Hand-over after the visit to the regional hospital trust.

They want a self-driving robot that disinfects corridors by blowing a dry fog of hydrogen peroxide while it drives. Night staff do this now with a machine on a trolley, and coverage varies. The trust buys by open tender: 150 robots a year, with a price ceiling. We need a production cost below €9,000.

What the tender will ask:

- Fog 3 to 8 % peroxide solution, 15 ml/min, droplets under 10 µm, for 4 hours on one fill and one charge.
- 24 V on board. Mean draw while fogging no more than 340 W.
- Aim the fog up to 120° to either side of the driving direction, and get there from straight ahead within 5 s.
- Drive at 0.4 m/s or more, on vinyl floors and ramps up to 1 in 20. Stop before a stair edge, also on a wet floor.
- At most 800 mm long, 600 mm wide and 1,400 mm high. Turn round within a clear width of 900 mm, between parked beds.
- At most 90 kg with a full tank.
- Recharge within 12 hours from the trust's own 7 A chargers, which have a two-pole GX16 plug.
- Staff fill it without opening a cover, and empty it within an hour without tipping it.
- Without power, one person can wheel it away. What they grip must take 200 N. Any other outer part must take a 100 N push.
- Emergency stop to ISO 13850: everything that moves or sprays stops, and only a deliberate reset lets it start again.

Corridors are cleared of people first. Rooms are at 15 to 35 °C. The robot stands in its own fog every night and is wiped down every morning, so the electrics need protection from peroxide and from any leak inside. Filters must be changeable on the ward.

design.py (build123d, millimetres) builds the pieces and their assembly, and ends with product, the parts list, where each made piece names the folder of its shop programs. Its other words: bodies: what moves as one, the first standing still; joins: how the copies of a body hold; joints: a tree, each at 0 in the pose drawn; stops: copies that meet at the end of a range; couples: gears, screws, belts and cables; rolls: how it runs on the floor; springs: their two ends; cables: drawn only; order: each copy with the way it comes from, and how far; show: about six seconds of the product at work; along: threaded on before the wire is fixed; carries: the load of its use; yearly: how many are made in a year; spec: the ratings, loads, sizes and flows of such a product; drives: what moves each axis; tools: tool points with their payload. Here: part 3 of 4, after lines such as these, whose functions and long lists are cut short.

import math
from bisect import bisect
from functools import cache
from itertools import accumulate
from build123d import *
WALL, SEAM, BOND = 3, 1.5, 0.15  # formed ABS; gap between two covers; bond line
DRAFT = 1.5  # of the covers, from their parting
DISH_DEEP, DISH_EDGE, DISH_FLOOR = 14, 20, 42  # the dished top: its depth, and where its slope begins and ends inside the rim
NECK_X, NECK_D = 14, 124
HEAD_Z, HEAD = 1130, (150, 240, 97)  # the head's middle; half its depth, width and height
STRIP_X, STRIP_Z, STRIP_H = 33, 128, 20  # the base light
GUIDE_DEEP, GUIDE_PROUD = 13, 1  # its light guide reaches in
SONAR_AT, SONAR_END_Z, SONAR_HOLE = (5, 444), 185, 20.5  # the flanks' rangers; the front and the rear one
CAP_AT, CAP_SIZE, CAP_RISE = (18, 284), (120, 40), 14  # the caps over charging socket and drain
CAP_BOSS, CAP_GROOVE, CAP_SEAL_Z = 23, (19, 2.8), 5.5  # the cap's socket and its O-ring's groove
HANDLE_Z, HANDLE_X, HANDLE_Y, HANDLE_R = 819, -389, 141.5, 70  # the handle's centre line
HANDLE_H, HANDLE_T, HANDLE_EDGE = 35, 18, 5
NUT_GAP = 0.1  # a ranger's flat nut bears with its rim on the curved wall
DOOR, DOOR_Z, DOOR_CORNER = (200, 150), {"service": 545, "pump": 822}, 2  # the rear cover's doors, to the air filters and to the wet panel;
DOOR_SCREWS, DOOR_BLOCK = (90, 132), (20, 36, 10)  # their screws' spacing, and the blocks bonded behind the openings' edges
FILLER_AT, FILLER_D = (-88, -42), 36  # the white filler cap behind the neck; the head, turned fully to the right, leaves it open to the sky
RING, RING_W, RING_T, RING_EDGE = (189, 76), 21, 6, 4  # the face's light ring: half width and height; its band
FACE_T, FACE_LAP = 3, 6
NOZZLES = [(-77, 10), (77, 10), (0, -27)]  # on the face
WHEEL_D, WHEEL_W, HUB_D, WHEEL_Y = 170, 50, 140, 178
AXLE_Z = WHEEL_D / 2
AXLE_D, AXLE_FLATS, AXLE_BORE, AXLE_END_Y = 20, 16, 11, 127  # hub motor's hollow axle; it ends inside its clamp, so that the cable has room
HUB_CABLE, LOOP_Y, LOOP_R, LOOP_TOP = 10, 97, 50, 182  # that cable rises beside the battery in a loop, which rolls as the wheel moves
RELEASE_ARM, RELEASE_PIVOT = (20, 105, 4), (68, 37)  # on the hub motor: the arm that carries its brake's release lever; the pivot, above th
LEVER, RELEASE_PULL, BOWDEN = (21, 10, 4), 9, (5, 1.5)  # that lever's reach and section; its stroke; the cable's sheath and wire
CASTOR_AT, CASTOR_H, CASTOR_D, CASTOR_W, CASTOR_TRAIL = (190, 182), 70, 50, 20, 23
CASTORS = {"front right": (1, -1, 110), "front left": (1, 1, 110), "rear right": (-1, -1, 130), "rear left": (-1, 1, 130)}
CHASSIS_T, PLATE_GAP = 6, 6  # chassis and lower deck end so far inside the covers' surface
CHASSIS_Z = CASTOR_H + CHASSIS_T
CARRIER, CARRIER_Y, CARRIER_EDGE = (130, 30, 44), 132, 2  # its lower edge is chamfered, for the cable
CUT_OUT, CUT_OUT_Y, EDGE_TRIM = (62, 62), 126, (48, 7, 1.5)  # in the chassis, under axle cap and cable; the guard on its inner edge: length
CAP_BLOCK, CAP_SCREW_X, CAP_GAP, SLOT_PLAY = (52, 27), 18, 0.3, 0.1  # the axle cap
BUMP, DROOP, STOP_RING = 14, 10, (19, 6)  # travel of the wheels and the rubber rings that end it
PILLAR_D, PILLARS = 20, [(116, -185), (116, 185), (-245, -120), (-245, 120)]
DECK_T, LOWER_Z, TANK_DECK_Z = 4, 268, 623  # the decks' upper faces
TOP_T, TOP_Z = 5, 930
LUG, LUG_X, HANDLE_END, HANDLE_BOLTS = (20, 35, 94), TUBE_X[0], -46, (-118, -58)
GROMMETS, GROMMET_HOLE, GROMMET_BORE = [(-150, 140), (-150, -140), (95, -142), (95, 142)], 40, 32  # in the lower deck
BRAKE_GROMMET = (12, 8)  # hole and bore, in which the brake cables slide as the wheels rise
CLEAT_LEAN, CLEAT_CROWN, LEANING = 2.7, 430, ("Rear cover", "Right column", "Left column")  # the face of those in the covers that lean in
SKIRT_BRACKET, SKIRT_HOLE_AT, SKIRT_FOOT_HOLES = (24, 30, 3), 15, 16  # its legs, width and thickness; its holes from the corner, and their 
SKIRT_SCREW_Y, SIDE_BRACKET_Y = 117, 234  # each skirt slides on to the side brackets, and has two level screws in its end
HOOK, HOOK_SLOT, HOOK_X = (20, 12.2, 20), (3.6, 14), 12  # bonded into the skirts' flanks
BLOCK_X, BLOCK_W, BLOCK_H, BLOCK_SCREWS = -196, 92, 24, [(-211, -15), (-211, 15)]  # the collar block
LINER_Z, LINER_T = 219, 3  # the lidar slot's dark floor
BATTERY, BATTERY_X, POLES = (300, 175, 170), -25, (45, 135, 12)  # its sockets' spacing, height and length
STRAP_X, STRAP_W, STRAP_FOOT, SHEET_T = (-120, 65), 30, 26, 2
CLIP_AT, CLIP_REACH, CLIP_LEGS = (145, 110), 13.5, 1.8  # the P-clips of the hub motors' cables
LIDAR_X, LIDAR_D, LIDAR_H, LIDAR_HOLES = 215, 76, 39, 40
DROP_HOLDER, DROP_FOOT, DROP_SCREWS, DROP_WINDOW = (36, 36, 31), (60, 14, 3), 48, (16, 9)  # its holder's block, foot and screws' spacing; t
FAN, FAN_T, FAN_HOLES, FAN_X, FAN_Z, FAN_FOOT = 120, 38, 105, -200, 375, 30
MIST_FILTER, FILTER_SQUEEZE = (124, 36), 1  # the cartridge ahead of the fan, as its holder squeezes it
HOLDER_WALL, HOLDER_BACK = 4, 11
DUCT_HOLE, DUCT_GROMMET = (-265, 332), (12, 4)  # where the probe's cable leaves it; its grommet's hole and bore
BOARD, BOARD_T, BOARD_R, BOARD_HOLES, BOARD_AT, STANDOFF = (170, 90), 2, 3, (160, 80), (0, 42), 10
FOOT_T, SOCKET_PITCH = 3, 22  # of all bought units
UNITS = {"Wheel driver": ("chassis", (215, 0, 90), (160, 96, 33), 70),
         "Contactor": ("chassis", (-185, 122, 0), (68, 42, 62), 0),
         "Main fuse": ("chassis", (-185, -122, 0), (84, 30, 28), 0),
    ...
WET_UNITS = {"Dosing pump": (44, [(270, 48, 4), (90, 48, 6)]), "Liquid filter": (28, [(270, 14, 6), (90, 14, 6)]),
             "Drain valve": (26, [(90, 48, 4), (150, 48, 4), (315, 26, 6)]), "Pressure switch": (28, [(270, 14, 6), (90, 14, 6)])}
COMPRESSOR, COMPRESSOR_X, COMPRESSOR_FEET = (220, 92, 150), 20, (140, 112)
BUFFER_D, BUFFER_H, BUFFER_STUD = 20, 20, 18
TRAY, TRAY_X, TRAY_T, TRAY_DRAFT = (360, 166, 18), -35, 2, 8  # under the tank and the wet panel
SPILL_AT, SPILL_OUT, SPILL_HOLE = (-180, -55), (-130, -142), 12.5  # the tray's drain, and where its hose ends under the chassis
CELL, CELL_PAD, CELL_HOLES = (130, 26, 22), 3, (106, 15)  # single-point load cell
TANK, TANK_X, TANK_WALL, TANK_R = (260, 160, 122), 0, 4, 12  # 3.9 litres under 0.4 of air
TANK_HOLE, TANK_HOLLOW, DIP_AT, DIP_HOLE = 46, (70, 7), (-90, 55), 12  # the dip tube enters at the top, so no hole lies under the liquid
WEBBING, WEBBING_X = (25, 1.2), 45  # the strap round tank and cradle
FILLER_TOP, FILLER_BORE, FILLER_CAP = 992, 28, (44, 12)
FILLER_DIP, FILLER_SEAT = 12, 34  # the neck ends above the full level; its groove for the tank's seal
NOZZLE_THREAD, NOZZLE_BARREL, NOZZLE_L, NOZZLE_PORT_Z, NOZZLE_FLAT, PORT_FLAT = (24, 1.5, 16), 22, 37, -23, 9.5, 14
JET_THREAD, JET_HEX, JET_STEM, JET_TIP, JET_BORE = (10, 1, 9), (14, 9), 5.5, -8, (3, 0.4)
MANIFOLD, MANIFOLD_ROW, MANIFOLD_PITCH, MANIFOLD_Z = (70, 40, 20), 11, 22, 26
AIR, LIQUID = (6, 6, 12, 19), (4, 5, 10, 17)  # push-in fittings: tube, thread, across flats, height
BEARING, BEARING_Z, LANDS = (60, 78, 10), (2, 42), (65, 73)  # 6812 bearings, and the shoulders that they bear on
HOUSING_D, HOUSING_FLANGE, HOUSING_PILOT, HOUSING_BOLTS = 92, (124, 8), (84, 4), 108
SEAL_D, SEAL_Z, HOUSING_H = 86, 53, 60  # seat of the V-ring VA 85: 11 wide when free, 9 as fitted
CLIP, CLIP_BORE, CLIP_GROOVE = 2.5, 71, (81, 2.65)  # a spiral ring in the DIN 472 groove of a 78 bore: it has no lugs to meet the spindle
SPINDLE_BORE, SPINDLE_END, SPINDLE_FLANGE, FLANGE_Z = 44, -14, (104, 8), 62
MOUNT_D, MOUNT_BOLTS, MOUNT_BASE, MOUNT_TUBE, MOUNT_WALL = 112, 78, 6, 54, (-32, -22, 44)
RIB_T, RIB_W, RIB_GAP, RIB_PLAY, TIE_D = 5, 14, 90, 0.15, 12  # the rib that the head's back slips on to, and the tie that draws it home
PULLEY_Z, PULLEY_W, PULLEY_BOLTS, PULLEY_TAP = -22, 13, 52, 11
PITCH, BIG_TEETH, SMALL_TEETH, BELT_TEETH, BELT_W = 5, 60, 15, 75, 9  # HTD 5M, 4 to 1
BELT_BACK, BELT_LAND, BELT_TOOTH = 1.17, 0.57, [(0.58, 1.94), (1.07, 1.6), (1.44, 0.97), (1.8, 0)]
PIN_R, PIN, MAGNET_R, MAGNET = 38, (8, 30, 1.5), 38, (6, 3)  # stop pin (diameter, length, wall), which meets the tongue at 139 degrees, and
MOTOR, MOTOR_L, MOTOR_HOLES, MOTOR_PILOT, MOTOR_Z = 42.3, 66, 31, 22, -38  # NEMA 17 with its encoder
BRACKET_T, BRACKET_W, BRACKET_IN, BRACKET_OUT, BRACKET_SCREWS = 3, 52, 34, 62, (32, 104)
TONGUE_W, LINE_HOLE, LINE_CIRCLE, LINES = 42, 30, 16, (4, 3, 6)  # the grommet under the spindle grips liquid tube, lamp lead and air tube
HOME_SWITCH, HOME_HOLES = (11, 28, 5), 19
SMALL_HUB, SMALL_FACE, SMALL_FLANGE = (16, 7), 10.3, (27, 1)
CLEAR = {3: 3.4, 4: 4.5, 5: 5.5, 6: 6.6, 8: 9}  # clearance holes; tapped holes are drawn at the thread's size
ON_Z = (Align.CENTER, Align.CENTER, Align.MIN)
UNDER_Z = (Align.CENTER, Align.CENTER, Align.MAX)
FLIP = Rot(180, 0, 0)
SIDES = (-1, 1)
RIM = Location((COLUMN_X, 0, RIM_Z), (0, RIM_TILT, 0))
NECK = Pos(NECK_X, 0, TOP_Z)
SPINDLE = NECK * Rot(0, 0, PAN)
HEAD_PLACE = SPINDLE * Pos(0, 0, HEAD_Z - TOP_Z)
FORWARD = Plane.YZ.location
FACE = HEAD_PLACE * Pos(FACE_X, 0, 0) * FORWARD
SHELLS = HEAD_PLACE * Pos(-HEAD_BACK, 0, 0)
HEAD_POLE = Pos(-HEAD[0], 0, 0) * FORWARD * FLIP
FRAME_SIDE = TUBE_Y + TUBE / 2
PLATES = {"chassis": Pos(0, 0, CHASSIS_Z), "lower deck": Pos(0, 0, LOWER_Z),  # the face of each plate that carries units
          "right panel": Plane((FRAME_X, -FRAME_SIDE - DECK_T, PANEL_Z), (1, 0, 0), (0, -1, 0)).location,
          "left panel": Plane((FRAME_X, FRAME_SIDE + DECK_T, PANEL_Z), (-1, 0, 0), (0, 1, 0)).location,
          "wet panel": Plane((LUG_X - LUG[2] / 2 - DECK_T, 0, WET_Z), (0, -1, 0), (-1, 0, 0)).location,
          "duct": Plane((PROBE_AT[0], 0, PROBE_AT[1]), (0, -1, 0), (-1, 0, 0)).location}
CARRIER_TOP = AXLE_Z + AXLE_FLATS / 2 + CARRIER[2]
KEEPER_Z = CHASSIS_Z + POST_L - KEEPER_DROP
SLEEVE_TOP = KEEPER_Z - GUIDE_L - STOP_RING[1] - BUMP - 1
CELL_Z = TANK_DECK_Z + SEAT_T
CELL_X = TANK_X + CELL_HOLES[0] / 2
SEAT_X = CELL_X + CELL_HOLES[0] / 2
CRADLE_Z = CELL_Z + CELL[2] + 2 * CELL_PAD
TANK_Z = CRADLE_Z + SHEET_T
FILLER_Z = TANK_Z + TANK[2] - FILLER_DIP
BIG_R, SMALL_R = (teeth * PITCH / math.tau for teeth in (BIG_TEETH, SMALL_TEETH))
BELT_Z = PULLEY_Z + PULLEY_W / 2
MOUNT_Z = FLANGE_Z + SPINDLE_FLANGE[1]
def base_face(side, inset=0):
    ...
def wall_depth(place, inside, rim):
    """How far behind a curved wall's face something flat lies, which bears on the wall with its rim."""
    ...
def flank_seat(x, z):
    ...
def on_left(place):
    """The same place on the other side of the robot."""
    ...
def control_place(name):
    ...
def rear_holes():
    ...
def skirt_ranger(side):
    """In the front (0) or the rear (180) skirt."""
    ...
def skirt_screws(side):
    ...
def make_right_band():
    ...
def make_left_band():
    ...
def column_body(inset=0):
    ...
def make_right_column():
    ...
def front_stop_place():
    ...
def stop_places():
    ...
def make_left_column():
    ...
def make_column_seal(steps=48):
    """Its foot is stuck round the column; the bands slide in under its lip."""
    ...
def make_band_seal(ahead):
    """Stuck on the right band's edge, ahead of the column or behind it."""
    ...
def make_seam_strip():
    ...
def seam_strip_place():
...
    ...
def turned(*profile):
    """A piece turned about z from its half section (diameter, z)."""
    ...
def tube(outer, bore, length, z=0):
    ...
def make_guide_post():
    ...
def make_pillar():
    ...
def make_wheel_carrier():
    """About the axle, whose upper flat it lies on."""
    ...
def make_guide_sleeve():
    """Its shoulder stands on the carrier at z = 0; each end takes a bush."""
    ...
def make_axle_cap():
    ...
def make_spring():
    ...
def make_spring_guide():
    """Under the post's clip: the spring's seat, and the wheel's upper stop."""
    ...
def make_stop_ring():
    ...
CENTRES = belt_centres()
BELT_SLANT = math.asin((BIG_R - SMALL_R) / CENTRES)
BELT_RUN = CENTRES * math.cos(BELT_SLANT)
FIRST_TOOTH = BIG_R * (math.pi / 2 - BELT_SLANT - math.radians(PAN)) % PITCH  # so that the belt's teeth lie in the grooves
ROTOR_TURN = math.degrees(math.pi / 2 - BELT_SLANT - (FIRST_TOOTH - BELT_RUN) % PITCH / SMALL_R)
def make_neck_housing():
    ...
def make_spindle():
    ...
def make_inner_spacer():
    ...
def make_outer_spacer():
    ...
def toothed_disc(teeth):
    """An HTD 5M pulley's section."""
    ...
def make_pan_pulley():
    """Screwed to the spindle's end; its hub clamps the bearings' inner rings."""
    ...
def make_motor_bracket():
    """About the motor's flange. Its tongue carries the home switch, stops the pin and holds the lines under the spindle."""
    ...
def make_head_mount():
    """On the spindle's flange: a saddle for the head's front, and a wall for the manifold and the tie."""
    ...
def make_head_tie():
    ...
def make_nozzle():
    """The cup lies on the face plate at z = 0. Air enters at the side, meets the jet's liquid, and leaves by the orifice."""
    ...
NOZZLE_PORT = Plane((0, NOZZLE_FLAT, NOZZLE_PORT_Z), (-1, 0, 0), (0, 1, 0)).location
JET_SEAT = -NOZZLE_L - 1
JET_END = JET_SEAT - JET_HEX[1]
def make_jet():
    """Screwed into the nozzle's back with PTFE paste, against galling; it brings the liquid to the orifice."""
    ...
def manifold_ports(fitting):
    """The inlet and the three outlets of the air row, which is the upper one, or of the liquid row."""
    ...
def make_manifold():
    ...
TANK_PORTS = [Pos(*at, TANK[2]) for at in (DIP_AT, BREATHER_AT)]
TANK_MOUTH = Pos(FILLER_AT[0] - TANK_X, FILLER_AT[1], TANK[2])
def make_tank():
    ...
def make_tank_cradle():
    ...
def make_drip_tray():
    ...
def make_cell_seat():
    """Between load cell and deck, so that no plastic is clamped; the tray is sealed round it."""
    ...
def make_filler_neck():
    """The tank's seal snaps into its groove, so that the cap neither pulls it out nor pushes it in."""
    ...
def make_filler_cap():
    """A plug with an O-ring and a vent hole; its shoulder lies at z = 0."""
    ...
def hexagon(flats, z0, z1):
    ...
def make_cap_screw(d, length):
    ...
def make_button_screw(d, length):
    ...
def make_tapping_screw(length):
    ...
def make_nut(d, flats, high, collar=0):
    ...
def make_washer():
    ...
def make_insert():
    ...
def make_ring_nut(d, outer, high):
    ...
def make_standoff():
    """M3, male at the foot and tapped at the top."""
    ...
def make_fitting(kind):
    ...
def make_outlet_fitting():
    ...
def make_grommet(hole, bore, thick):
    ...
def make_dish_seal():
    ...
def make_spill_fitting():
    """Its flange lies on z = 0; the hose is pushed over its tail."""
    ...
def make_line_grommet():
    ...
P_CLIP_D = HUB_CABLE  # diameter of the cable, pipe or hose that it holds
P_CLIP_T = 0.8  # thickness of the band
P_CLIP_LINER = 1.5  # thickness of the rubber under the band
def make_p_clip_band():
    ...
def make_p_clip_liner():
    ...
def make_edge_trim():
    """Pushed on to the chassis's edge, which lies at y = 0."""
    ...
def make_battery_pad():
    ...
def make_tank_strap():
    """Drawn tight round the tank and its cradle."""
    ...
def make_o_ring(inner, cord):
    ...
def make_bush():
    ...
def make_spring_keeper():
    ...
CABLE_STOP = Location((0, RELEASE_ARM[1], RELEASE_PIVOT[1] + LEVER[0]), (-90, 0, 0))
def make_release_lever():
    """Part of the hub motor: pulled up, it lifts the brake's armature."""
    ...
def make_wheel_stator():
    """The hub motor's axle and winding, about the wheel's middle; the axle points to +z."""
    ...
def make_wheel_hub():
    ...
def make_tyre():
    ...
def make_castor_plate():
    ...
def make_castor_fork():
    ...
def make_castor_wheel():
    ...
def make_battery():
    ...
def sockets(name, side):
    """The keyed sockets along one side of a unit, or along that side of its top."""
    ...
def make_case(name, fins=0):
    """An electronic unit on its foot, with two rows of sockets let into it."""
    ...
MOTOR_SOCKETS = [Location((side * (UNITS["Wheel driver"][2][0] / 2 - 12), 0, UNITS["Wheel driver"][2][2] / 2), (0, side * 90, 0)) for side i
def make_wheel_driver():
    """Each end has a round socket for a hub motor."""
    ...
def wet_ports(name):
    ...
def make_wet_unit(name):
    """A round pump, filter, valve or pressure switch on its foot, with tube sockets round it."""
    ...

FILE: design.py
def make_lidar():
    """Hangs from z = 0."""
    with BuildPart() as lidar:
        add(turned((0, 0), (LIDAR_D, 0), (LIDAR_D, -15), (LIDAR_D - 10, -15), (LIDAR_D - 10, -17), (LIDAR_D - 4, -17), (LIDAR_D - 8, -LIDAR_H), (0, -LIDAR_H)))
        with Locations(*grid(LIDAR_HOLES, LIDAR_HOLES)):
            Hole(1.5, 7)
    return lidar.part


def make_fan():
    with BuildPart() as fan:
        with BuildSketch():
            RectangleRounded(FAN, FAN, 6)
            pierce((FAN - 5, [(0, 0)]), (4.4, grid(FAN_HOLES, FAN_HOLES)))
        extrude(amount=FAN_T)
        Cylinder(22, FAN_T - 1, align=ON_Z)
        with PolarLocations(0, 2):  # struts
            Box(FAN - 2, 4, 3, align=ON_Z, rotation=(0, 0, 45))
            Box(FAN - 2, 4, 3, align=ON_Z, rotation=(0, 0, -45))
        with Locations((0, 0, FAN_T / 2)), PolarLocations(36, 7):  # blades
            Box(36, 26, 1.5, rotation=(35, 0, 0))
    return fan.part


def make_mist_filter():
    """It stands on y = 0, and is drawn out by its tab."""
    size, thick = MIST_FILTER
    with BuildPart() as cartridge:
        Box(size + FILTER_SQUEEZE, HOLDER, thick + FILTER_SQUEEZE, align=(Align.CENTER, Align.MIN, Align.CENTER))
        Box(40, HOLDER + 20, 3, align=(Align.CENTER, Align.MIN, Align.CENTER))
    return cartridge.part


def make_compressor():
    """Motor in the middle, a crankcase and a finned head at each end; its feet lie at z = 0."""
    length, d, high = COMPRESSOR
    with BuildPart() as compressor:
        with Locations(Location((0, 0, d / 2 + 8), (0, 90, 0))):
            Cylinder(d / 2, length)
        fillet(compressor.edges().filter_by(GeomType.CIRCLE), 8)
        with GridLocations(COMPRESSOR_FEET[0], 0, 2, 1):
            Box(24, COMPRESSOR_FEET[1] + 22, 5, align=ON_Z)
            Box(24, 40, 20, align=ON_Z)
            with Locations((0, 0, d / 2)):
                Cylinder(28, high - d / 2 - 20, align=ON_Z)
            with Locations(*[(0, 0, high - 8 - 7 * k) for k in range(4)]):
                Box(66, 66, 3)
            with Locations((0, 0, high - 11)):
                Box(56, 56, 22)
        with Locations(*[Location((0, side * 16, high - 8), (0, 90, 0)) for side in SIDES]):  # pipes between the heads
            Cylinder(6, COMPRESSOR_FEET[0])
        with Locations(*[(*at, 0) for at in grid(*COMPRESSOR_FEET)]):
            Hole(CLEAR[6] / 2, 5)
        with Locations((-COMPRESSOR_FEET[0] / 2, 0, high)):  # intake
            Hole(5, 10)
        with Locations((COMPRESSOR_FEET[0] / 2, 0, high)):  # outlet
            Hole(3, 8)
    return compressor.part


def make_air_filter():
    return turned((6, -8), (10, -8), (10, 0), (18, 0), (18, 6), (58, 8), (58, 40), (52, 46), (20, 46), (20, 40), (6, 40))


def make_buffer():
    with BuildPart() as buffer:
        Cylinder(BUFFER_D / 2, BUFFER_H, align=ON_Z)
        with Locations((0, 0, BUFFER_H / 2)):
            Cylinder(3, BUFFER_H + 2 * BUFFER_STUD)
    return buffer.part


def make_load_cell():
    """Its fixed end, at +x, stands on a pad at z = 0."""
    with BuildPart() as cell:
        with Locations((0, 0, CELL_PAD)):
            Box(*CELL, align=ON_Z)
        with Locations((CELL_HOLES[0] / 2, 0, 0), (-CELL_HOLES[0] / 2, 0, CELL_PAD + CELL[2])):
            Box(CELL[0] - CELL_HOLES[0], CELL[1], CELL_PAD, align=ON_Z)
        with BuildSketch(Plane.XZ):
            with Locations((0, CELL_PAD + CELL[2] / 2)):
                SlotOverall(50, CELL[2] - 7)
        extrude(amount=CELL[1], both=True, mode=Mode.SUBTRACT)
        with Locations(*grid(*CELL_HOLES)):
            Hole(3)
    return cell.part


def make_bearing_ring(inner):
    bore, outer = (BEARING[0], 68.95) if inner else (69.05, BEARING[1])
    with BuildPart() as ring:
        add(tube(outer, bore, BEARING[2]))
        chamfer(ring.edges().filter_by(GeomType.CIRCLE), 0.4)
    return ring.part


def make_circlip():
    with BuildPart() as clip:
        add(tube(CLIP_GROOVE[0], CLIP_BORE, CLIP))
        Box(BEARING[1], 14, CLIP, align=(Align.MIN, Align.CENTER, Align.CENTER), mode=Mode.SUBTRACT)  # between the ends of its two turns
    return clip.part


def make_v_ring():
    """Its lip is bent back by 2, and is drawn a little into the spindle's flange."""
    high, bore = FLANGE_Z - SEAL_Z + 0.3, SEAL_D - 2
    return turned((bore, 0), (SEAL_D + 12, 0), (SEAL_D + 12, 5), (SEAL_D + 5, 5.5), (SEAL_D + 14, high), (SEAL_D + 11, high), (SEAL_D + 1, 6), (bore, 6))


def make_pan_motor():
    with BuildPart() as motor:
        Box(MOTOR, MOTOR, MOTOR_L, align=UNDER_Z)
        chamfer(motor.edges().filter_by(Axis.Z), 4.5)
        Cylinder(MOTOR_PILOT / 2, 2, align=ON_Z)
        Hole(2.55, 8)
        with Locations(*grid(MOTOR_HOLES, MOTOR_HOLES)):
            Hole(1.5, 4.5)
        with Locations((0, MOTOR / 2, 12 - MOTOR_L)):  # socket
            Box(18, 12, 10)
    return motor.part


def make_motor_shaft():
    with BuildPart() as shaft:
        with Locations((0, 0, -7.9)):
            Cylinder(2.5, 31.9, align=ON_Z)
        with Locations((3, 0, 9)):
            Box(2, 5, 15, align=ON_Z, mode=Mode.SUBTRACT)
    return shaft.part


SMALL_Z = BELT_Z - SMALL_FACE / 2 - SMALL_FLANGE[1] - SMALL_HUB[1]


def make_motor_pulley():
    low = SMALL_HUB[1] + SMALL_FLANGE[1]
    with BuildPart() as pulley:
        Cylinder(SMALL_HUB[0] / 2, SMALL_HUB[1], align=ON_Z)
        with Locations((0, 0, SMALL_HUB[1]), (0, 0, low + SMALL_FACE)):
            Cylinder(SMALL_FLANGE[0] / 2, SMALL_FLANGE[1], align=ON_Z)
        extrude(toothed_disc(SMALL_TEETH).moved(Pos(0, 0, low)), SMALL_FACE)
        Hole(2.5)
        with Locations(Pos(0, 0, SMALL_HUB[1] / 2) * FORWARD):
            Cylinder(1.5, SMALL_HUB[0], align=ON_Z, mode=Mode.SUBTRACT)
    return pulley.part


def make_set_screw():
    with BuildPart() as screw:
        Cylinder(1.5, 5, align=UNDER_Z)
        add(hexagon(1.5, -2, 0), mode=Mode.SUBTRACT)
    return screw.part


def belt_point(s, out):
    """The point s along the belt, clockwise from the top of the large pulley, and out from its pitch line."""
    s, a = s % (BELT_TEETH * PITCH), BELT_SLANT
    wrap = SMALL_R * (math.pi - 2 * a)
    if s < BELT_RUN:
        return (BIG_R + out) * math.sin(a) + s * math.cos(a), (BIG_R + out) * math.cos(a) - s * math.sin(a)
    if (s := s - BELT_RUN) < wrap:
        return CENTRES + (SMALL_R + out) * math.sin(a + s / SMALL_R), (SMALL_R + out) * math.cos(a + s / SMALL_R)
    if (s := s - wrap) < BELT_RUN:
        return CENTRES + (SMALL_R + out) * math.sin(a) - s * math.cos(a), -(SMALL_R + out) * math.cos(a) - s * math.sin(a)
    t = a - math.pi / 2 - (s - BELT_RUN) / BIG_R
    return (BIG_R + out) * math.cos(t), (BIG_R + out) * math.sin(t)


def make_belt():
    tooth = [(-u, deep) for u, deep in BELT_TOOTH[::-1]] + BELT_TOOTH
    (x1, y1), (x2, y2) = belt_point(0, BELT_BACK), belt_point(BELT_RUN, BELT_BACK)
    with BuildPart() as belt:
        with BuildSketch():
            with BuildLine():
                Line((x1, y1), (x2, y2))
                ThreePointArc((x2, y2), (CENTRES + SMALL_R + BELT_BACK, 0), (x2, -y2))
                Line((x2, -y2), (x1, -y1))
                ThreePointArc((x1, -y1), (-BIG_R - BELT_BACK, 0), (x1, y1))
            make_face()
            Polygon(*[belt_point(FIRST_TOOTH + k * PITCH + u, -BELT_LAND - deep) for k in range(BELT_TEETH) for u, deep in tooth][::-1], align=None, mode=Mode.SUBTRACT)
        extrude(amount=BELT_W / 2, both=True)
    return belt.part


def make_stop_pin():
    """A slotted spring pin as fitted; free, it is 0.5 to 0.8 larger than its hole."""
    with BuildPart() as pin:
        Cylinder(PIN[0] / 2, PIN[1], align=UNDER_Z)
        chamfer(pin.edges().filter_by(GeomType.CIRCLE), 0.7)
        Hole(PIN[0] / 2 - PIN[2])
        Box(1, PIN[0], 3 * PIN[1], align=(Align.CENTER, Align.MAX, Align.CENTER), mode=Mode.SUBTRACT)
    return pin.part


def make_home_magnet():
    with BuildPart() as magnet:
        Cylinder(MAGNET[0] / 2, MAGNET[1], align=ON_Z)
    return magnet.part


def make_jet_seal():
    return tube(JET_HEX[0], JET_THREAD[0] + 0.2, -NOZZLE_L - JET_SEAT)


def make_home_switch():
    with BuildPart() as switch:
        Box(*HOME_SWITCH, align=ON_Z)
        with GridLocations(0, HOME_HOLES, 1, 2):
            Hole(CLEAR[3] / 2)
    return switch.part


def make_ring_lamp():
    with BuildPart() as lamp:
        with BuildSketch():
            Ellipse(RING[0] - 6.5, RING[1] - 5.5)
            Ellipse(*(v - RING_W + FACE_LAP + 1 for v in RING), mode=Mode.SUBTRACT)
        extrude(amount=-2.5)
    return lamp.part


def make_base_lamp():
    with BuildPart() as lamp:
        with BuildSketch():
            add(base_face(0, GUIDE_DEEP + 0.05))
            add(base_face(0, GUIDE_DEEP + 2.5), mode=Mode.SUBTRACT)
            split(bisect_by=Plane.YZ.offset(STRIP_X + 25), keep=Keep.TOP)
        extrude(amount=5, both=True)
    return lamp.part


def make_ranger():
    """An ultrasonic ranger: a bezel round a perforated face, on an M20 body."""
    with BuildPart() as ranger:
        add(turned((0, -28), (20, -28), (20, 0), (42, 0), (42, 1.5), (38, 4), (33, 4), (31, 2), (0, 2)))
        with Locations(*[(*at, 2) for at in [(0, 0), *circle_of(18, 6, 0)]]):
            Hole(2.8, 1.2)
    return ranger.part


def make_drop_sensor():
    """An optical distance switch on an M20 body."""
    return turned((0, -28), (20, -28), (20, 0), (25, 0), (25, 3), (15, 3), (15, 2), (0, 2))


def make_port(pins):
    """The charging socket, or without pins the drain coupling, on an M16 body."""
    with BuildPart() as port:
        add(turned((0, -14), (16, -14), (16, 0), (19, 0), (19, 2), (16, 2), (16, 9), (15, 10), (12, 10), (12, 1), (0, 1)))
        if pins:
            with Locations((-2.5, 0, 1), (2.5, 0, 1)):
                Cylinder(1, 7, align=ON_Z)
    return port.part


def make_panel_switch(key):
    """The body of a 22 mm stop button or key switch, with its contact blocks."""
    with BuildPart() as switch:
        add(turned((0, -20), (22, -20), (22, 0), (29.5, 0), (29.5, 10), (27.5, 11), (18.3, 11), (18.3, 10 if key else 5), (0, 10 if key else 5)))
        with Locations((0, 0, -20)):
            Box(15, 15, 27, align=UNDER_Z)
        if key:
            with BuildSketch(Plane.YZ):
                with Locations((0, 14)):
                    Rectangle(8, 10)
                with Locations((0, 26)):
                    RectangleRounded(22, 18, 6)
            extrude(amount=1.2, both=True)
    return switch.part


def make_stop_head():
    with BuildPart() as head:
        add(turned((0, 10), (18.2, 10), (18.2, 20), (40, 20), (40, 39), (0, 39)))
        fillet(head.edges().group_by(Axis.Z)[-1], 9)
    return head.part


def make_reset_button():
    with BuildPart() as button:
        add(make_panel_switch(False))
        Cylinder(8.5, 10, align=ON_Z)
    return button.part


RELEASE_WAYS = [Pos(0, side * (BOWDEN[0] + 1) / 2) for side in (1, -1)]


def make_brake_release():
    """The pull control's M22 body, with its lock and its contact."""
    with BuildPart() as body:
        add(turned((0, -47), (20, -47), (20, -20), (22, -20), (22, 0), (29.5, 0), (29.5, 5), (27.5, 6), (10.1, 6), (10.1, -18), (0, -18)))
        with Locations(*RELEASE_WAYS):
            Hole(BOWDEN[1])
    return body.part


def make_release_handle():
    with BuildPart() as grip:
        with Locations((0, 0, 24)):
            Box(14, 56, 12, align=ON_Z)
        fillet(grip.edges(), 4)
        with Locations((0, 0, 24)):
            Cylinder(5, 42, align=UNDER_Z)
    return grip.part


# ---------------------------------------------------------------- places
def above(places, z):
    return [Pos(x, y, z) for x, y in places]


def below(places, z):
    return [Pos(x, y, z) * FLIP for x, y in places]


def unit_screws(plate):
    return [unit_place(name) * Pos(*at, FOOT_T) for name in UNITS if UNITS[name][0] == plate for at in foot_holes(name)]


def cleat_screws():
    thick = {LOWER_Z: DECK_T, TOP_Z: TOP_T}
    return [p * Pos(0, 0, -thick[round(p.position.Z)]) * FLIP for places in cleats().values() for p in places]


def ranger_places():
    return [flank_seat(*SONAR_AT), on_left(flank_seat(*SONAR_AT)), skirt_ranger(0), skirt_ranger(180)]


@cache
def door_blocks():
    return [p * Pos(0, 0, -wall_depth(p, rear_body(WALL), grid(*DOOR_BLOCK[:2], 0, DOOR_BLOCK[1] / 4))) for p in door_screws(*DOOR_Z)]


def switch_nuts():
    rim, front = circle_of(29, 24, 0), front_stop_place()
    rear = [p * Pos(0, 0, -wall_depth(p, rear_body(WALL), rim)) * FLIP for p, _ in rear_holes()]
    return [*rear, front * Pos(0, 0, -wall_depth(on_left(front), column_body(WALL), rim)) * FLIP]


def port_places():
    return [flank_seat(*CAP_AT), on_left(flank_seat(*CAP_AT))]


WHEELS = [Location((0, side * WHEEL_Y, AXLE_Z), (side * 90, 0, 180 * (side < 0))) for side in SIDES]
CARRIERS = [Pos(0, side * CARRIER_Y, AXLE_Z) for side in SIDES]
POSTS = sorted(GUIDE_POSTS, key=lambda at: at[1])  # the right wheel's first

CASTOR_PLATES = [Pos(u * CASTOR_AT[0], v * CASTOR_AT[1], CASTOR_H) for u, v, _ in CASTORS.values()]
CASTOR_FORKS = [place * Rot(0, 0, turn) for place, (*_, turn) in zip(CASTOR_PLATES, CASTORS.values())]
CLIPS = [Location((CLIP_AT[0], side * CLIP_AT[1], CHASSIS_Z), (0, 0, side * 90)) for side in SIDES]
HOOKS = [Location((u * HOOK_X, v * (SIDE_BRACKET_Y - SKIRT_BRACKET[2] / 2), CHASSIS_Z + SKIRT_BRACKET[0]), (0, 0, -u * v * DRAFT)) for u in (1, -1) for v in SIDES]
SPILL_PLACES = [Pos(*SPILL_AT, TANK_DECK_Z + TRAY_T), Pos(*SPILL_OUT, CASTOR_H) * FLIP]
DROP_PLACES = [p * DROP_SEAT for p in DROP_CORNERS]
COMPRESSOR_PLACE = Pos(COMPRESSOR_X, 0, LOWER_Z + BUFFER_H)
TANK_PLACE = Pos(TANK_X, 0, TANK_Z)
MOTOR_PLACE = NECK * Pos(CENTRES, 0, MOTOR_Z)
ROTOR = NECK * Location((CENTRES, 0, SMALL_Z), (0, 0, ROTOR_TURN))
SWITCH_PLACE = NECK * Pos(MAGNET_R, 0, MOTOR_Z + BRACKET_T)
MANIFOLD_PLACE = HEAD_PLACE * Pos(MOUNT_WALL[1], 0, MANIFOLD_Z) * FORWARD
TIE_PLACE = HEAD_PLACE * Pos(MOUNT_WALL[1], 0, 0) * FORWARD
MOUNT_SCREWS = [SPINDLE * p for p in above(circle_of(MOUNT_BOLTS), MOUNT_Z + MOUNT_BASE)]
AIR_OUTLETS = [(k * MANIFOLD_PITCH, MANIFOLD_Z + MANIFOLD_ROW) for k in (-1, 1, 0)]  # seen from the face
# Each nozzle is tightened with its air port toward its outlet of the manifold, so that the tube makes one square bend
NOZZLE_PLACES = [FACE * Location((x, y, 0), (0, 0, math.degrees(math.atan2(x - u, v - y)))) for (x, y), (u, v) in zip(NOZZLES, AIR_OUTLETS)]
BOARD_PLACE = PLATES["left panel"] * Pos(*BOARD_AT, STANDOFF)
BOLTS = [Location((x, side * HANDLE_Y, HANDLE_Z), (-side * 90, 0, 0)) for side in SIDES for x in HANDLE_BOLTS]
DECK_UNDER = LOWER_Z - DECK_T

if __name__ == "__main__":
    assembly = Compound(children=[
        PLATES["chassis"] * make_chassis(),  # Chassis-1
        *[p * make_castor_plate() for p in CASTOR_PLATES],  # Castor plate
        *[p * make_castor_fork() for p in CASTOR_FORKS],  # Castor fork
        *[p * make_castor_wheel() for p in CASTOR_FORKS],  # Castor wheel
        *[p * make_cap_screw(6, 16) for p in above(CASTOR_BOLTS, CHASSIS_Z)],  # Castor screw
        *[p * make_nut(6, 10, 4.5, 1.5) for p in below(CASTOR_BOLTS, CASTOR_H - 2)],  # Castor nut
        *[p * make_guide_post() for p in above(POSTS, CHASSIS_Z)],  # Guide post
        *[p * make_cap_screw(6, 16) for p in below(POSTS, CASTOR_H) + above(POSTS, LOWER_Z)],  # Post screw
        *[p * make_pillar() for p in above(PILLARS, CHASSIS_Z)],  # Pillar
        *[p * make_cap_screw(8, 16) for p in below(PILLARS, CASTOR_H) + above(PILLARS, LOWER_Z)],  # Pillar screw
        *[p * make_wheel_stator() for p in WHEELS],  # Wheel stator
        *[p * make_wheel_hub() for p in WHEELS],  # Wheel hub
        *[p * make_tyre() for p in WHEELS],  # Tyre
        *[p * make_release_lever() for p in WHEELS],  # Release lever
        *[p * make_wheel_carrier() for p in CARRIERS],  # Wheel carrier
        *[p * make_axle_cap() for p in CARRIERS],  # Axle cap
        *[p * Pos(side * CAP_SCREW_X, 0, AXLE_FLATS / 2 - CAP_GAP - CAP_BLOCK[1]) * FLIP * make_cap_screw(6, 40) for p in CARRIERS for side in SIDES],  # Axle screw
        *[p * make_guide_sleeve() for p in above(POSTS, CARRIER_TOP)],  # Guide sleeve
        *[p * make_bush() for p in above(POSTS, SLEEVE_TOP) + below(POSTS, CARRIER_TOP - CARRIER[2])],  # Bush
        *[p * make_stop_ring() for p in above(POSTS, CHASSIS_Z) + above(POSTS, SLEEVE_TOP + 1 + BUMP)],  # Stop ring
        *[p * make_spring() for p in above(POSTS, CARRIER_TOP)],  # Spring
        *[p * make_spring_guide() for p in above(POSTS, KEEPER_Z)],  # Spring guide
        *[p * make_spring_keeper() for p in above(POSTS, KEEPER_Z)],  # Spring keeper
        *[p * make_skirt_bracket() for p in skirt_brackets()],  # Skirt bracket
        *[p * make_cap_screw(4, 8) for p in above(skirt_feet(), CHASSIS_Z + SKIRT_BRACKET[2])],  # Skirt bracket screw
        *[p * make_drop_holder() for p in DROP_CORNERS],  # Drop holder
        *[p * make_drop_sensor() for p in DROP_PLACES],  # Drop sensor
        *[p * Pos(0, 0, -HOLDER_WALL) * FLIP * make_ring_nut(20, 27, 5) for p in DROP_PLACES],  # Drop sensor nut
        *[p * make_cap_screw(4, 8) for p in above(DROP_TAPS, CHASSIS_Z + DROP_FOOT[2])],  # Drop holder screw
        *[Rot(0, 0, turn) * Pos(0, CUT_OUT_Y - CUT_OUT[1] / 2, CHASSIS_Z - CHASSIS_T / 2) * make_edge_trim() for turn in (180, 0)],  # Edge trim
        Pos(BATTERY_X, 0, CHASSIS_Z) * make_battery(),  # Battery-1
        *[Pos(x, 0, CHASSIS_Z) * make_battery_strap() for x in STRAP_X],  # Battery strap
        *[Pos(x, 0, CHASSIS_Z + STRAP_H) * make_battery_pad() for x in STRAP_X],  # Battery pad
        *[Location((BATTERY_X + side * BATTERY[0] / 2, 0, CHASSIS_Z), (0, 0, -side * 90)) * make_battery_stop() for side in SIDES],  # Battery stop
        *[p * make_cap_screw(5, 8) for p in above(STRAP_SCREWS + END_SCREWS, CHASSIS_Z + SHEET_T)],  # Battery screw
        *[p * make_p_clip_band() for p in CLIPS],  # Cable clip
        *[p * make_p_clip_liner() for p in CLIPS],  # Clip liner
        *[p * make_washer() for p in above(CLIP_SCREWS, CHASSIS_Z + CLIP_LEGS)],  # Clip washer
        *[p * make_cap_screw(5, 8) for p in above(CLIP_SCREWS, CHASSIS_Z + CLIP_LEGS + 1)],  # Clip screw
        unit_place("Wheel driver") * make_wheel_driver(),  # Wheel driver-1
        unit_place("Contactor") * make_case("Contactor"),  # Contactor-1
        unit_place("Main fuse") * make_case("Main fuse"),  # Main fuse-1
        PLATES["lower deck"] * make_lower_deck(),  # Lower deck-1
        *[p * make_frame_post() for p in above(FRAME_POSTS, LOWER_Z)],  # Frame post
        Pos(0, 0, TANK_DECK_Z) * make_tank_deck(),  # Tank deck-1
        Pos(0, 0, TOP_Z) * make_top_deck(),  # Top deck-1
        PLATES["right panel"] * make_right_panel(),  # Right panel-1
        PLATES["left panel"] * make_left_panel(),  # Left panel-1
        PLATES["wet panel"] * make_wet_panel(),  # Wet panel-1
        *[Pos(LUG_X, side * (FRAME_SIDE + LUG[0] / 2), HANDLE_Z) * FORWARD * make_handle_lug() for side in SIDES],  # Handle lug
        *[p * make_grommet(GROMMET_HOLE, GROMMET_BORE, DECK_T) for p in above(GROMMETS, LOWER_Z)],  # Grommet
        *[p * make_grommet(*BRAKE_GROMMET, DECK_T) for p in above(BRAKE_WAYS, LOWER_Z)],  # Brake grommet
        Pos(LIDAR_X, 0, DECK_UNDER) * make_lidar(),  # Lidar-1
        *[p * make_cap_screw(3, 10) for p in above(LIDAR_SCREWS, LOWER_Z)],  # Lidar screw
        *[p * make_buffer() for p in above(BUFFERS, LOWER_Z)],  # Buffer
        COMPRESSOR_PLACE * make_compressor(),  # Compressor-1
        *[p * make_nut(6, 10, 4.5, 1.5) for p in below(BUFFERS, DECK_UNDER) + above(BUFFERS, LOWER_Z + BUFFER_H + 5)],  # Buffer nut
        COMPRESSOR_PLACE * Pos(-COMPRESSOR_FEET[0] / 2, 0, COMPRESSOR[2]) * make_air_filter(),  # Air filter-1
        Location((FAN_X - SHEET_T, 0, LOWER_Z), (0, 0, -90)) * make_fan_bracket(),  # Fan bracket-1
        FAN_PLACE * make_fan(),  # Fan-1
        *[FAN_PLACE * p * make_cap_screw(4, 50) for p in above(grid(FAN_HOLES, FAN_HOLES), FAN_T)],  # Fan screw
        HOLDER_PLACE * make_filter_holder(),  # Filter holder-1
        *[HOLDER_PLACE * p * make_nut(4, 7, 3, 1.2) for p in above(grid(FAN_HOLES, FAN_HOLES), HOLDER_WALL)],  # Fan nut
        HOLDER_PLACE * Pos(0, -MIST_FILTER[0] / 2, HOLDER_BACK + MIST_FILTER[1] / 2) * make_mist_filter(),  # Mist filter-1
        DUCT_PORT * make_grommet(*DUCT_GROMMET, HOLDER_WALL),  # Duct grommet-1
        HOLDER_PLACE * make_duct_gasket(),  # Duct gasket-1
        *[p * Pos(0, 0, -FOOT_T) * make_insert() for p in unit_screws("duct")],  # Probe insert
        unit_place("Peroxide probe") * make_case("Peroxide probe", 6),  # Peroxide probe-1
        unit_place("Branch fuse") * make_case("Branch fuse"),  # Branch fuse-1
        unit_place("Computer") * make_case("Computer", 13),  # Computer-1
        unit_place("Converter") * make_case("Converter", 8),  # Converter-1
        unit_place("Compressor relay") * make_case("Compressor relay"),  # Compressor relay-1
        unit_place("Stepper driver") * make_case("Stepper driver"),  # Stepper driver-1
        unit_place("Safety relay") * make_case("Safety relay"),  # Safety relay-1
        unit_place("Dosing pump") * make_wet_unit("Dosing pump"),  # Dosing pump-1
        unit_place("Liquid filter") * make_wet_unit("Liquid filter"),  # Liquid filter-1
        unit_place("Drain valve") * make_wet_unit("Drain valve"),  # Drain valve-1
        unit_place("Pressure switch") * make_wet_unit("Pressure switch"),  # Pressure switch-1
        *[p * make_cap_screw(4, 8) for plate in PLATES for p in unit_screws(plate)],  # Unit screw
        *[p * make_cap_screw(4, 6) for p in above(FAN_SCREWS, LOWER_Z + SHEET_T)],  # Fan bracket screw
        *[BOARD_PLACE * p * make_standoff() for p in above(grid(*BOARD_HOLES), -STANDOFF)],  # Standoff
        BOARD_PLACE * make_controller_board(),  # Controller board-1
        *[BOARD_PLACE * p * make_cap_screw(3, 6) for p in above(grid(*BOARD_HOLES), BOARD_T)],  # Board screw
        Pos(TRAY_X, 0, TANK_DECK_Z) * make_drip_tray(),  # Drip tray-1
        *[p * make_spill_fitting() for p in SPILL_PLACES],  # Spill fitting
        *[p * make_nut(12, 17, 4) for p in below([SPILL_AT], TANK_DECK_Z - DECK_T) + above([SPILL_OUT], CHASSIS_Z)],  # Spill nut
        Pos(SEAT_X, 0, TANK_DECK_Z) * make_cell_seat(),  # Cell seat-1
        Pos(CELL_X, 0, CELL_Z) * make_load_cell(),  # Load cell-1
        *[p * make_cap_screw(6, 16) for p in below(CELL_SCREWS[2:], TANK_DECK_Z - DECK_T)],  # Load cell screw
        Pos(TANK_X, 0, CRADLE_Z) * make_tank_cradle(),  # Tank cradle-1
        *[p * make_button_screw(6, 12) for p in above(CELL_SCREWS[:2], TANK_Z)],  # Cradle screw
        TANK_PLACE * make_tank(),  # Tank-1
        TANK_PLACE * TANK_MOUTH * make_grommet(TANK_HOLE, FILLER_SEAT - 1.6, TANK_WALL),  # Tank seal-1
        *[TANK_PLACE * p * make_grommet(DIP_HOLE, 5.3, TANK_WALL) for p in TANK_PORTS],  # Dip grommet
        Pos(WEBBING_X, 0, CRADLE_Z) * make_tank_strap(),  # Tank strap-1
        Pos(*FILLER_AT, FILLER_Z) * make_filler_neck(),  # Filler neck-1
        Pos(*FILLER_AT, FILLER_TOP) * make_filler_cap(),  # Filler cap-1
        Pos(*FILLER_AT, FILLER_TOP - 8) * make_o_ring(24.5, 2),  # Cap seal-1
        NECK * make_neck_housing(),  # Neck housing-1
        *[NECK * p * make_cap_screw(5, 12) for p in below(circle_of(HOUSING_BOLTS), -TOP_T)],  # Housing screw
        *[NECK * Pos(0, 0, z) * make_bearing_ring(False) for z in BEARING_Z],  # Bearing outer ring
        *[SPINDLE * Pos(0, 0, z) * make_bearing_ring(True) for z in BEARING_Z],  # Bearing inner ring
        NECK * Pos(0, 0, BEARING_Z[0] + BEARING[2]) * make_outer_spacer(),  # Outer spacer-1
        SPINDLE * Pos(0, 0, BEARING_Z[0] + BEARING[2]) * make_inner_spacer(),  # Inner spacer-1
        NECK * Pos(0, 0, BEARING_Z[1] + BEARING[2]) * make_circlip(),  # Circlip-1
        NECK * Pos(0, 0, SEAL_Z) * make_v_ring(),  # V-ring-1
        SPINDLE * make_spindle(),  # Spindle-1
        SPINDLE * make_pan_pulley(),  # Pan pulley-1
        *[SPINDLE * p * make_cap_screw(4, 16) for p in below(circle_of(PULLEY_BOLTS), PULLEY_Z)],  # Pulley screw
        SPINDLE * Pos(-PIN_R, 0, PULLEY_Z + PULLEY_W) * make_stop_pin(),  # Stop pin-1
        SPINDLE * Pos(MAGNET_R, 0, PULLEY_Z) * make_home_magnet(),  # Home magnet-1
        MOTOR_PLACE * make_motor_bracket(),  # Motor bracket-1
        *[p * make_cap_screw(5, 8) for p in below(grid(*BRACKET_SCREWS, NECK_X + CENTRES), TOP_Z - TOP_T - BRACKET_T)],  # Bracket screw
        MOTOR_PLACE * make_pan_motor(),  # Pan motor-1
        *[MOTOR_PLACE * p * make_cap_screw(3, 6) for p in above(grid(MOTOR_HOLES, MOTOR_HOLES), BRACKET_T)],  # Motor screw
        NECK * Pos(0, 0, MOTOR_Z + BRACKET_T) * make_line_grommet(),  # Line grommet-1
        MOTOR_PLACE * Rot(0, 0, ROTOR_TURN) * make_motor_shaft(),  # Motor shaft-1
        ROTOR * make_motor_pulley(),  # Motor pulley-1
        ROTOR * Pos(7, 0, SMALL_HUB[1] / 2) * FORWARD * make_set_screw(),  # Set screw-1
        NECK * Pos(0, 0, BELT_Z) * make_belt(),  # Belt-1
        SWITCH_PLACE * make_home_switch(),  # Home switch-1
        *[SWITCH_PLACE * Pos(0, side * HOME_HOLES / 2, HOME_SWITCH[2]) * make_cap_screw(3, 8) for side in SIDES],  # Switch screw
        SPINDLE * Pos(0, 0, MOUNT_Z) * make_head_mount(),  # Head mount-1
        *[p * make_washer() for p in [*MOUNT_SCREWS, TIE_PLACE]],  # Washer
        *[p * Pos(0, 0, 1) * make_cap_screw(5, 14) for p in MOUNT_SCREWS],  # Mount screw
        HEAD_PLACE * Pos(MOUNT_WALL[0], 0, 0) * FORWARD * FLIP * make_head_tie(),  # Head tie-1
        TIE_PLACE * Pos(0, 0, 1) * make_cap_screw(5, 20),  # Tie screw-1
        MANIFOLD_PLACE * make_manifold(),  # Manifold-1
        *[MANIFOLD_PLACE * Pos(side * MANIFOLD_PITCH / 2, 0, MANIFOLD[2]) * make_tapping_screw(30) for side in SIDES],  # Manifold screw
        *[p * make_fitting(AIR) for p in [MANIFOLD_PLACE * port for port in manifold_ports(AIR)] + [p * NOZZLE_PORT for p in NOZZLE_PLACES]],  # Air fitting
        COMPRESSOR_PLACE * Pos(COMPRESSOR_FEET[0] / 2, 0, COMPRESSOR[2]) * make_outlet_fitting(),  # Outlet fitting-1
        *[p * make_fitting(LIQUID) for p in [MANIFOLD_PLACE * port for port in manifold_ports(LIQUID)] + [p * Pos(0, 0, JET_END) * FLIP for p in NOZZLE_PLACES]],  # Liquid fitting
        SHELLS * make_head_front(),  # Head front-1
        SHELLS * FORWARD * Pos(0, 0, -RIB_T / 2) * make_head_rib(),  # Head rib-1
        SHELLS * make_head_back(),  # Head back-1
        SHELLS * HEAD_POLE * make_button_screw(5, 12),  # Head screw-1
        FACE * make_light_ring(),  # Light ring-1
        FACE * make_face_plate(),  # Face plate-1
        FACE * make_ring_lamp(),  # Ring lamp-1
        *[p * make_nozzle() for p in NOZZLE_PLACES],  # Nozzle
        *[p * Pos(0, 0, -FACE_T) * FLIP * make_nut(24, 36, 12) for p in NOZZLE_PLACES],  # Nozzle nut
        *[p * Pos(0, 0, JET_SEAT) * make_jet_seal() for p in NOZZLE_PLACES],  # Jet seal
        *[p * make_jet() for p in NOZZLE_PLACES],  # Jet
        make_right_column(),  # Right column-1
        make_left_column(),  # Left column-1
        seam_strip_place() * make_seam_strip(),  # Seam strip-1
        RIM * make_shoulder_cover(),  # Shoulder cover-1
        RIM * Pos(*dish_holes()[1][:2], -DISH_DEEP) * make_dish_seal(),  # Dish seal-1
        NECK * make_neck_collar(),  # Neck collar-1
        SPINDLE * make_neck_sleeve(),  # Neck sleeve-1
        make_column_seal(),  # Column seal-1
        make_collar_block(),  # Collar block-1
        *[p * make_tapping_screw(16) for p in below(BLOCK_SCREWS, TOP_Z - TOP_T) + collar_screws()],  # Collar screw
        make_rear_cover(),  # Rear cover-1
        make_service_door(),  # Service door-1
        make_pump_door(),  # Pump door-1
        *[p * make_door_block() for p in door_blocks()],  # Door block
        *[p * make_insert() for p in door_blocks()],  # Door insert
        *[p * make_button_screw(4, 10) for p in door_screws(*DOOR_Z)],  # Door screw
        make_right_grip(),  # Right grip-1
        make_left_grip(),  # Left grip-1
        *[p * make_panel_switch(False) for p in stop_places()],  # Stop button
        *[p * make_stop_head() for p in stop_places()],  # Stop button head
        control_place("key") * make_panel_switch(True),  # Key switch-1
        control_place("reset") * make_reset_button(),  # Reset button-1
        control_place("release") * make_brake_release(),  # Brake release-1
        control_place("release") * make_release_handle(),  # Release handle-1
        *[p * make_ring_nut(22, 29, 6) for p in switch_nuts()],  # Switch nut
        Pos(0, 0, HANDLE_Z) * make_handle(),  # Handle-1
        *[p * Pos(0, 0, HANDLE_T / 2) * make_button_screw(8, 35) for p in BOLTS],  # Handle screw
        make_right_band(),  # Right band-1
        make_left_band(),  # Left band-1
        make_band_seal(True),  # Front band seal-1
        make_band_seal(False),  # Rear band seal-1
        make_front_skirt(),  # Front skirt-1
        make_rear_skirt(),  # Rear skirt-1
        *[p * make_skirt_hook() for p in HOOKS],  # Skirt hook
        *[p * make_button_screw(4, 10) for p in skirt_screws(0) + skirt_screws(180)],  # Skirt screw
        Pos(0, 0, LINER_Z) * make_slot_liner(),  # Slot liner-1
        Pos(0, 0, STRIP_Z - STRIP_H / 2) * make_light_guide(),  # Light guide-1
        Pos(0, 0, STRIP_Z) * make_base_lamp(),  # Base lamp-1
        *[p * make_ranger() for p in ranger_places()],  # Ranger
        *[p * Pos(0, 0, -WALL - NUT_GAP) * FLIP * make_ring_nut(20, 27, 5) for p in ranger_places()],  # Ranger nut
        port_places()[0] * make_port(True),  # Charging socket-1
        port_places()[1] * make_port(False),  # Drain coupling-1
        *[p * Pos(0, 0, -WALL) * FLIP * make_nut(16, 19, 2.5) for p in port_places()],  # Port nut
        *[p * Pos(0, 0, 0.3) * make_port_cap() for p in port_places()],  # Port cap
        *[p * Pos(0, 0, 0.3 + CAP_SEAL_Z) * make_o_ring(15, 2) for p in port_places()],  # Port seal
        *[p * make_cleat() for cover, places in cleats().items() if cover not in LEANING for p in places],  # Cleat
        *[p * make_leaning_cleat() for cover in LEANING for p in cleats()[cover]],  # Leaning cleat
        *[p * make_tapping_screw(16) for p in cleat_screws()],  # Cleat screw
    ])


# ---------------------------------------------------------------- cables and tubes
def end(place, depth=0, reach=22):
    """The last stretch of a cable, which meets a socket squarely."""
    return [(place * Pos(0, 0, -depth)).position, (place * Pos(0, 0, reach)).position]


def socket(name, side, k=0, shift=0, reach=22):
    """The k-th socket on one side of a unit."""
    return end(unit_place(name) * sockets(name, side)[k] * Pos(shift, 0), 3, reach)


def plug(name, lane=22, k=None):
    """A plug of the controller board, or the k-th of the four leads that share one, and the corner in front of it."""
    return [(BOARD_PLACE * Pos(*plug_at(name), z) * Pos(0 if k is None else 6 * k - 9, 0)).position for z in (BOARD_T, BOARD_T + lane)]


def pole(k):
    return end(Location((BATTERY_X - BATTERY[0] / 2 - POLES[2], k * POLES[0], CHASSIS_Z + POLES[1]), (0, -90, 0)), reach=26)


def wet(name, k, reach=22):
    return end(unit_place(name) * wet_ports(name)[k], 6, reach)


def wet_lead(name, turn, z):
    """Where the lead leaves a pump, a valve or a switch."""
    return end(unit_place(name) * Location((0, 0, z), (0, 0, turn)) * FORWARD * Pos(0, 0, WET_UNITS[name][0] / 2))


def control(name, x=0, y=0, reach=22):
    """At the back of a switch of the rear cover."""
    return end(control_place(name) * Pos(x, y, -47) * FLIP, reach=reach)


def mouth(place, fitting):
    return end(place * Pos(0, 0, fitting[3]), 10)


def riser(number, k, low=225, high=305):
    """Up through a grommet, at the k-th of six places round its middle."""
    (x, y), (u, v) = GROMMETS[number], circle_of(20, 6, 0)[k]
    return [(x + u, y + v, low), (x + u, y + v, high)]


def in_head(*points):
    return [(HEAD_PLACE * Pos(*p)).position for p in points]


def cable(d, finish, start, way, stop, body="body", turns=None, radius=None, last=None, held=0):
    """From start by way of some corners to stop; each corner is rounded, and two that are close share the leg between them.
    Its first corners, held in number, ride with the body at its start. From the corner numbered turns on, it rides with the head."""
    points = [Vector(p) for p in (*start, *way, *stop[::-1])]
    bodies = [body if k <= held else "head" if turns is not None and k >= turns else "body" for k in range(len(points))]
    legs = [b - a for a, b in zip(points, points[1:])]
    radii = radius if isinstance(radius, list) else [radius or 5 * d] * len(legs)
    wanted = [0, *(max(r * math.tan(math.radians(a.get_angle(b)) / 2), 5) for r, a, b in zip(radii, legs, legs[1:])), 0]
    share = [min((leg.length - 1 if a and b else 0.8 * leg.length) / (a + b or 1), 1) for leg, a, b in zip(legs, wanted, wanted[1:])]
    through = [(bodies[0], points[0], legs[0])]
    for k in range(1, len(legs)):
        before, after = legs[k - 1:k + 1]
        reach = wanted[k] * min(share[k - 1:k + 1])
        through += [(bodies[k], points[k] - before.normalized() * reach, before), (bodies[k], points[k] + after.normalized() * reach, after)]
    through.append((last or bodies[-1], points[-1], legs[-1]))
    return {"d": d, "finish": finish, "through": [[on, [round(v, 2) for v in p], [round(v, 3) for v in leg.normalized()]] for on, p, leg in through]}


def up_the_neck(k):
    """The k-th of three ways up the spindle's bore: from the grommet to the manifold, 300 mm of free length take up the head's turn."""
    u, v = circle_of(LINE_CIRCLE, 3, 60)[k]
    return [(NECK_X + u, v, TOP_Z - 85), (NECK_X + u, v, HEAD_Z - 50)]


def brake_cable(k, name, way):
    """Sheath and wire, from a hub motor's release lever to the handle."""
    stop, outlet, bend = WHEELS[k] * CABLE_STOP, control_place("release") * RELEASE_WAYS[k], 10 * BOWDEN[0]
    eye, back = stop * Pos(0, 0, RELEASE_PIVOT[0] + LEVER[1] / 2 - RELEASE_ARM[1]), end(outlet * Pos(0, 0, -47) * FLIP, reach=65)
    return [cable(BOWDEN[0], "black plastic", [stop.position], way, back, f"{name} carrier", radius=bend),
            cable(BOWDEN[1], "stainless steel", [eye.position], way, [(outlet * Pos(0, 0, -18)).position, back[1]], f"{name} release", radius=bend, last="release handle")]

def hub_cable(k, name):
    """Out of the axle and up, over its loop, through its clip and into the wheel driver's end."""
    side, socket_place = SIDES[k], unit_place("Wheel driver") * MOTOR_SOCKETS[k]
    loop = [(0, side * LOOP_Y, z) for z in (AXLE_Z, LOOP_TOP)] + [(x, side * CLIP_AT[1], z) for x, z in ((2 * LOOP_R, LOOP_TOP), (2 * LOOP_R, CLIP_Z), (CLIP_AT[0] + 15, CLIP_Z))]
    fixed = 3 * HUB_CABLE + 1
    return cable(HUB_CABLE, POWER, [(0, side * (AXLE_END_Y + 10), AXLE_Z)], loop, end(socket_place, 3, 42), f"{name} carrier", radius=[fixed, LOOP_R, LOOP_R, fixed, fixed, fixed], held=1)


def cooling_coil(turns=9, low=500, pitch=11):
    """The air tube's first five metres rise from the compressor's outlet and wind through the fan's draught, tied to the frame."""
    outlet, corners = COMPRESSOR_X + COMPRESSOR_FEET[0] / 2, [(8, 82), (8, -82), (150, -82), (150, 82)]
    return [(outlet, 0, low), (outlet, corners[0][1], low), *[(*corners[k % 4], low + pitch * k / 4) for k in range(4 * turns + 1)]]


PLUS, POWER, SIGNAL, SAFETY = "red rubber", "black rubber", "grey rubber", "yellow rubber"
WET_TUBE = "white plastic"  # soft polyethylene 6 x 4 and 4 x 2.5, which bear R25 and R15
AIR_TUBE, HOT_BEND = "blue plastic", 40  # PTFE 6 x 4, good for 6 bar at the compressor's 155 C, and the least radius that it is bent to
COOL_TUBE = "black plastic"  # polyether polyurethane 6 x 4, behind the cooling coil: it bears 60 C and R15, and is bent to R30
CLIP_Z = CHASSIS_Z + P_CLIP_D / 2 + P_CLIP_LINER + P_CLIP_T
RANGERS, PORTS = [end(p * Pos(0, 0, -28) * FLIP) for p in ranger_places()], [end(p * Pos(0, 0, -14) * FLIP, reach=32) for p in port_places()]
DROPS = [end(p * Pos(0, 0, -28) * FLIP, reach=14) for p in DROP_PLACES]
AIR_PORTS, LIQUID_PORTS = ([mouth(MANIFOLD_PLACE * port, kind) for port in manifold_ports(kind)] for kind in (AIR, LIQUID))
NOZZLE_AIR = [mouth(p * NOZZLE_PORT, AIR) for p in NOZZLE_PLACES]
NOZZLE_LIQUID = [mouth(p * Pos(0, 0, JET_END) * FLIP, LIQUID) for p in NOZZLE_PLACES]

CABLES = [
    # Battery, main fuse, contactor, branch fuse and wheel driver: single cores
    cable(6, PLUS, pole(-1), [(-213, -100, 185)], socket("Main fuse", 1, 1, reach=50)),
    cable(6, POWER, pole(1), [(-213, -30, 135)], socket("Main fuse", 1, 0, reach=30)),
    cable(5, PLUS, socket("Main fuse", -1, 0, 4, 152), [], socket("Contactor", -1, 0, -4, 118)),
    cable(5, POWER, socket("Main fuse", -1, 0, -4, 152), [(-200, 189, 256)], socket("Branch fuse", 1, 1, reach=152)),
    cable(5, PLUS, socket("Contactor", 1, 0, -4, 45), [], socket("Branch fuse", 1, 0, reach=79)),
    cable(5, PLUS, socket("Contactor", 1, 0, 4), [(-125, 98, 160), (-50, 98, 210), (140, 98, 210), (140, 22, 160)], socket("Wheel driver", 1, 3, reach=27)),
    cable(5, POWER, socket("Branch fuse", -1, 0, reach=50), [(-100, 106, 154), (-40, 104, 206), (147, 104, 204), (147, 0, 154)], socket("Wheel driver", 1, 2, reach=20)),
    # The drives behind them
    hub_cable(0, "right"), hub_cable(1, "left"),
    cable(6, POWER, socket("Branch fuse", -1, 1, -4, 70), [*riser(0, 5, high=295), (-125, -128, 295), (-40, -145, 295), (73, -150, 345)], socket("Compressor relay", -1, 0, 4)),
    cable(6, POWER, socket("Compressor relay", -1, 0, -4), [(50, -110, 365)], end(COMPRESSOR_PLACE * Location((30, -COMPRESSOR[1] / 2, 54), (90, 0, 0)))),
    cable(4, POWER, socket("Branch fuse", -1, 1, 4, 80), [*riser(0, 0, high=290), (-40, 130, 290), (77, 130, 330)], socket("Stepper driver", -1, 0)),
    cable(5, POWER, socket("Stepper driver", 1, 0, reach=12), [(118, 132, 503), (100, 132, 838)], end(MOTOR_PLACE * Location((0, MOTOR / 2 + 6, 12 - MOTOR_L), (-90, 0, 0)))),
    cable(5, POWER, pole(0), [(-209, -60, 240), *riser(1, 2, 240, 300)], PORTS[0]),
    # Logic: key switch, converter, safety relay, board
    cable(5, POWER, socket("Main fuse", -1, 1, reach=80), [*riser(1, 3), (-150, -90, 500), (-165, 50, 580)], control("key", 0, -4)),
    cable(4, POWER, control("key", 0, 4), [(-165, 50, 595), (-120, -135, 500), (-110, -135, 405)], socket("Converter", -1, 0)),
    cable(4, POWER, socket("Converter", -1, 1, reach=40), [(-110, -140, 389), (-110, 140, 389)], socket("Safety relay", -1, 1, 4, 35)),
    cable(4, POWER, socket("Safety relay", 1, 1, -4, 14), [(-45, 175, 484)], plug("supply", 46)),
    # Stop circuit
    cable(5, SAFETY, control("stop", 0, 4, 35), [(-135, 150, 640), (-120, 160, 375)], socket("Safety relay", -1, 1, -4, 50)),
    cable(4, SAFETY, control("stop", 0, -4), [(-165, 135, 680), (-170, 140, 575)], control("release", -6)),
    cable(4, SAFETY, socket("Safety relay", 1, 0, -5.5), [(140, 141, 495), (163, 105, 560), (163, 105, 680)], end(front_stop_place() * Pos(0, 0, -47) * FLIP, reach=38)),
    *[cable(2, SAFETY, control("reset", 0, 4 * side, 35), [(-120 + 1.5 * side, 140, 650 + 3 * side), (-117 + 1.5 * side, 140, 490 + 3 * side)], socket("Safety relay", 1, 1, 4 - 1.1 * side, 22 + 3 * side))
      for side in SIDES],
    cable(5, SAFETY, socket("Safety relay", -1, 0, 4), [(-40, 145, 325), *riser(0, 3, 200, 320)[::-1]], socket("Contactor", -1, 0, 4, 35)),
    cable(4, SAFETY, socket("Safety relay", -1, 0, -4, 40), [*riser(3, 4, 200, 345)[::-1], (160, 100, 178), (160, -18, 175)], socket("Wheel driver", 1, 1, 4)),
    cable(3, SIGNAL, socket("Safety relay", 1, 0), [(-22, 160, 495)], plug("stop", 32)),
    *brake_cable(0, "right", [(*BRAKE_WAYS[0], 350), (-135, -125, 350), (-135, -10, 540)]),
    *brake_cable(1, "left", [(*BRAKE_WAYS[1], 350), (-130, 120, 350)]),
    # Computer
    cable(4, POWER, socket("Converter", -1, 2), [(20, -170, 405), (-29, -172, 627)], socket("Computer", 1, 0)),
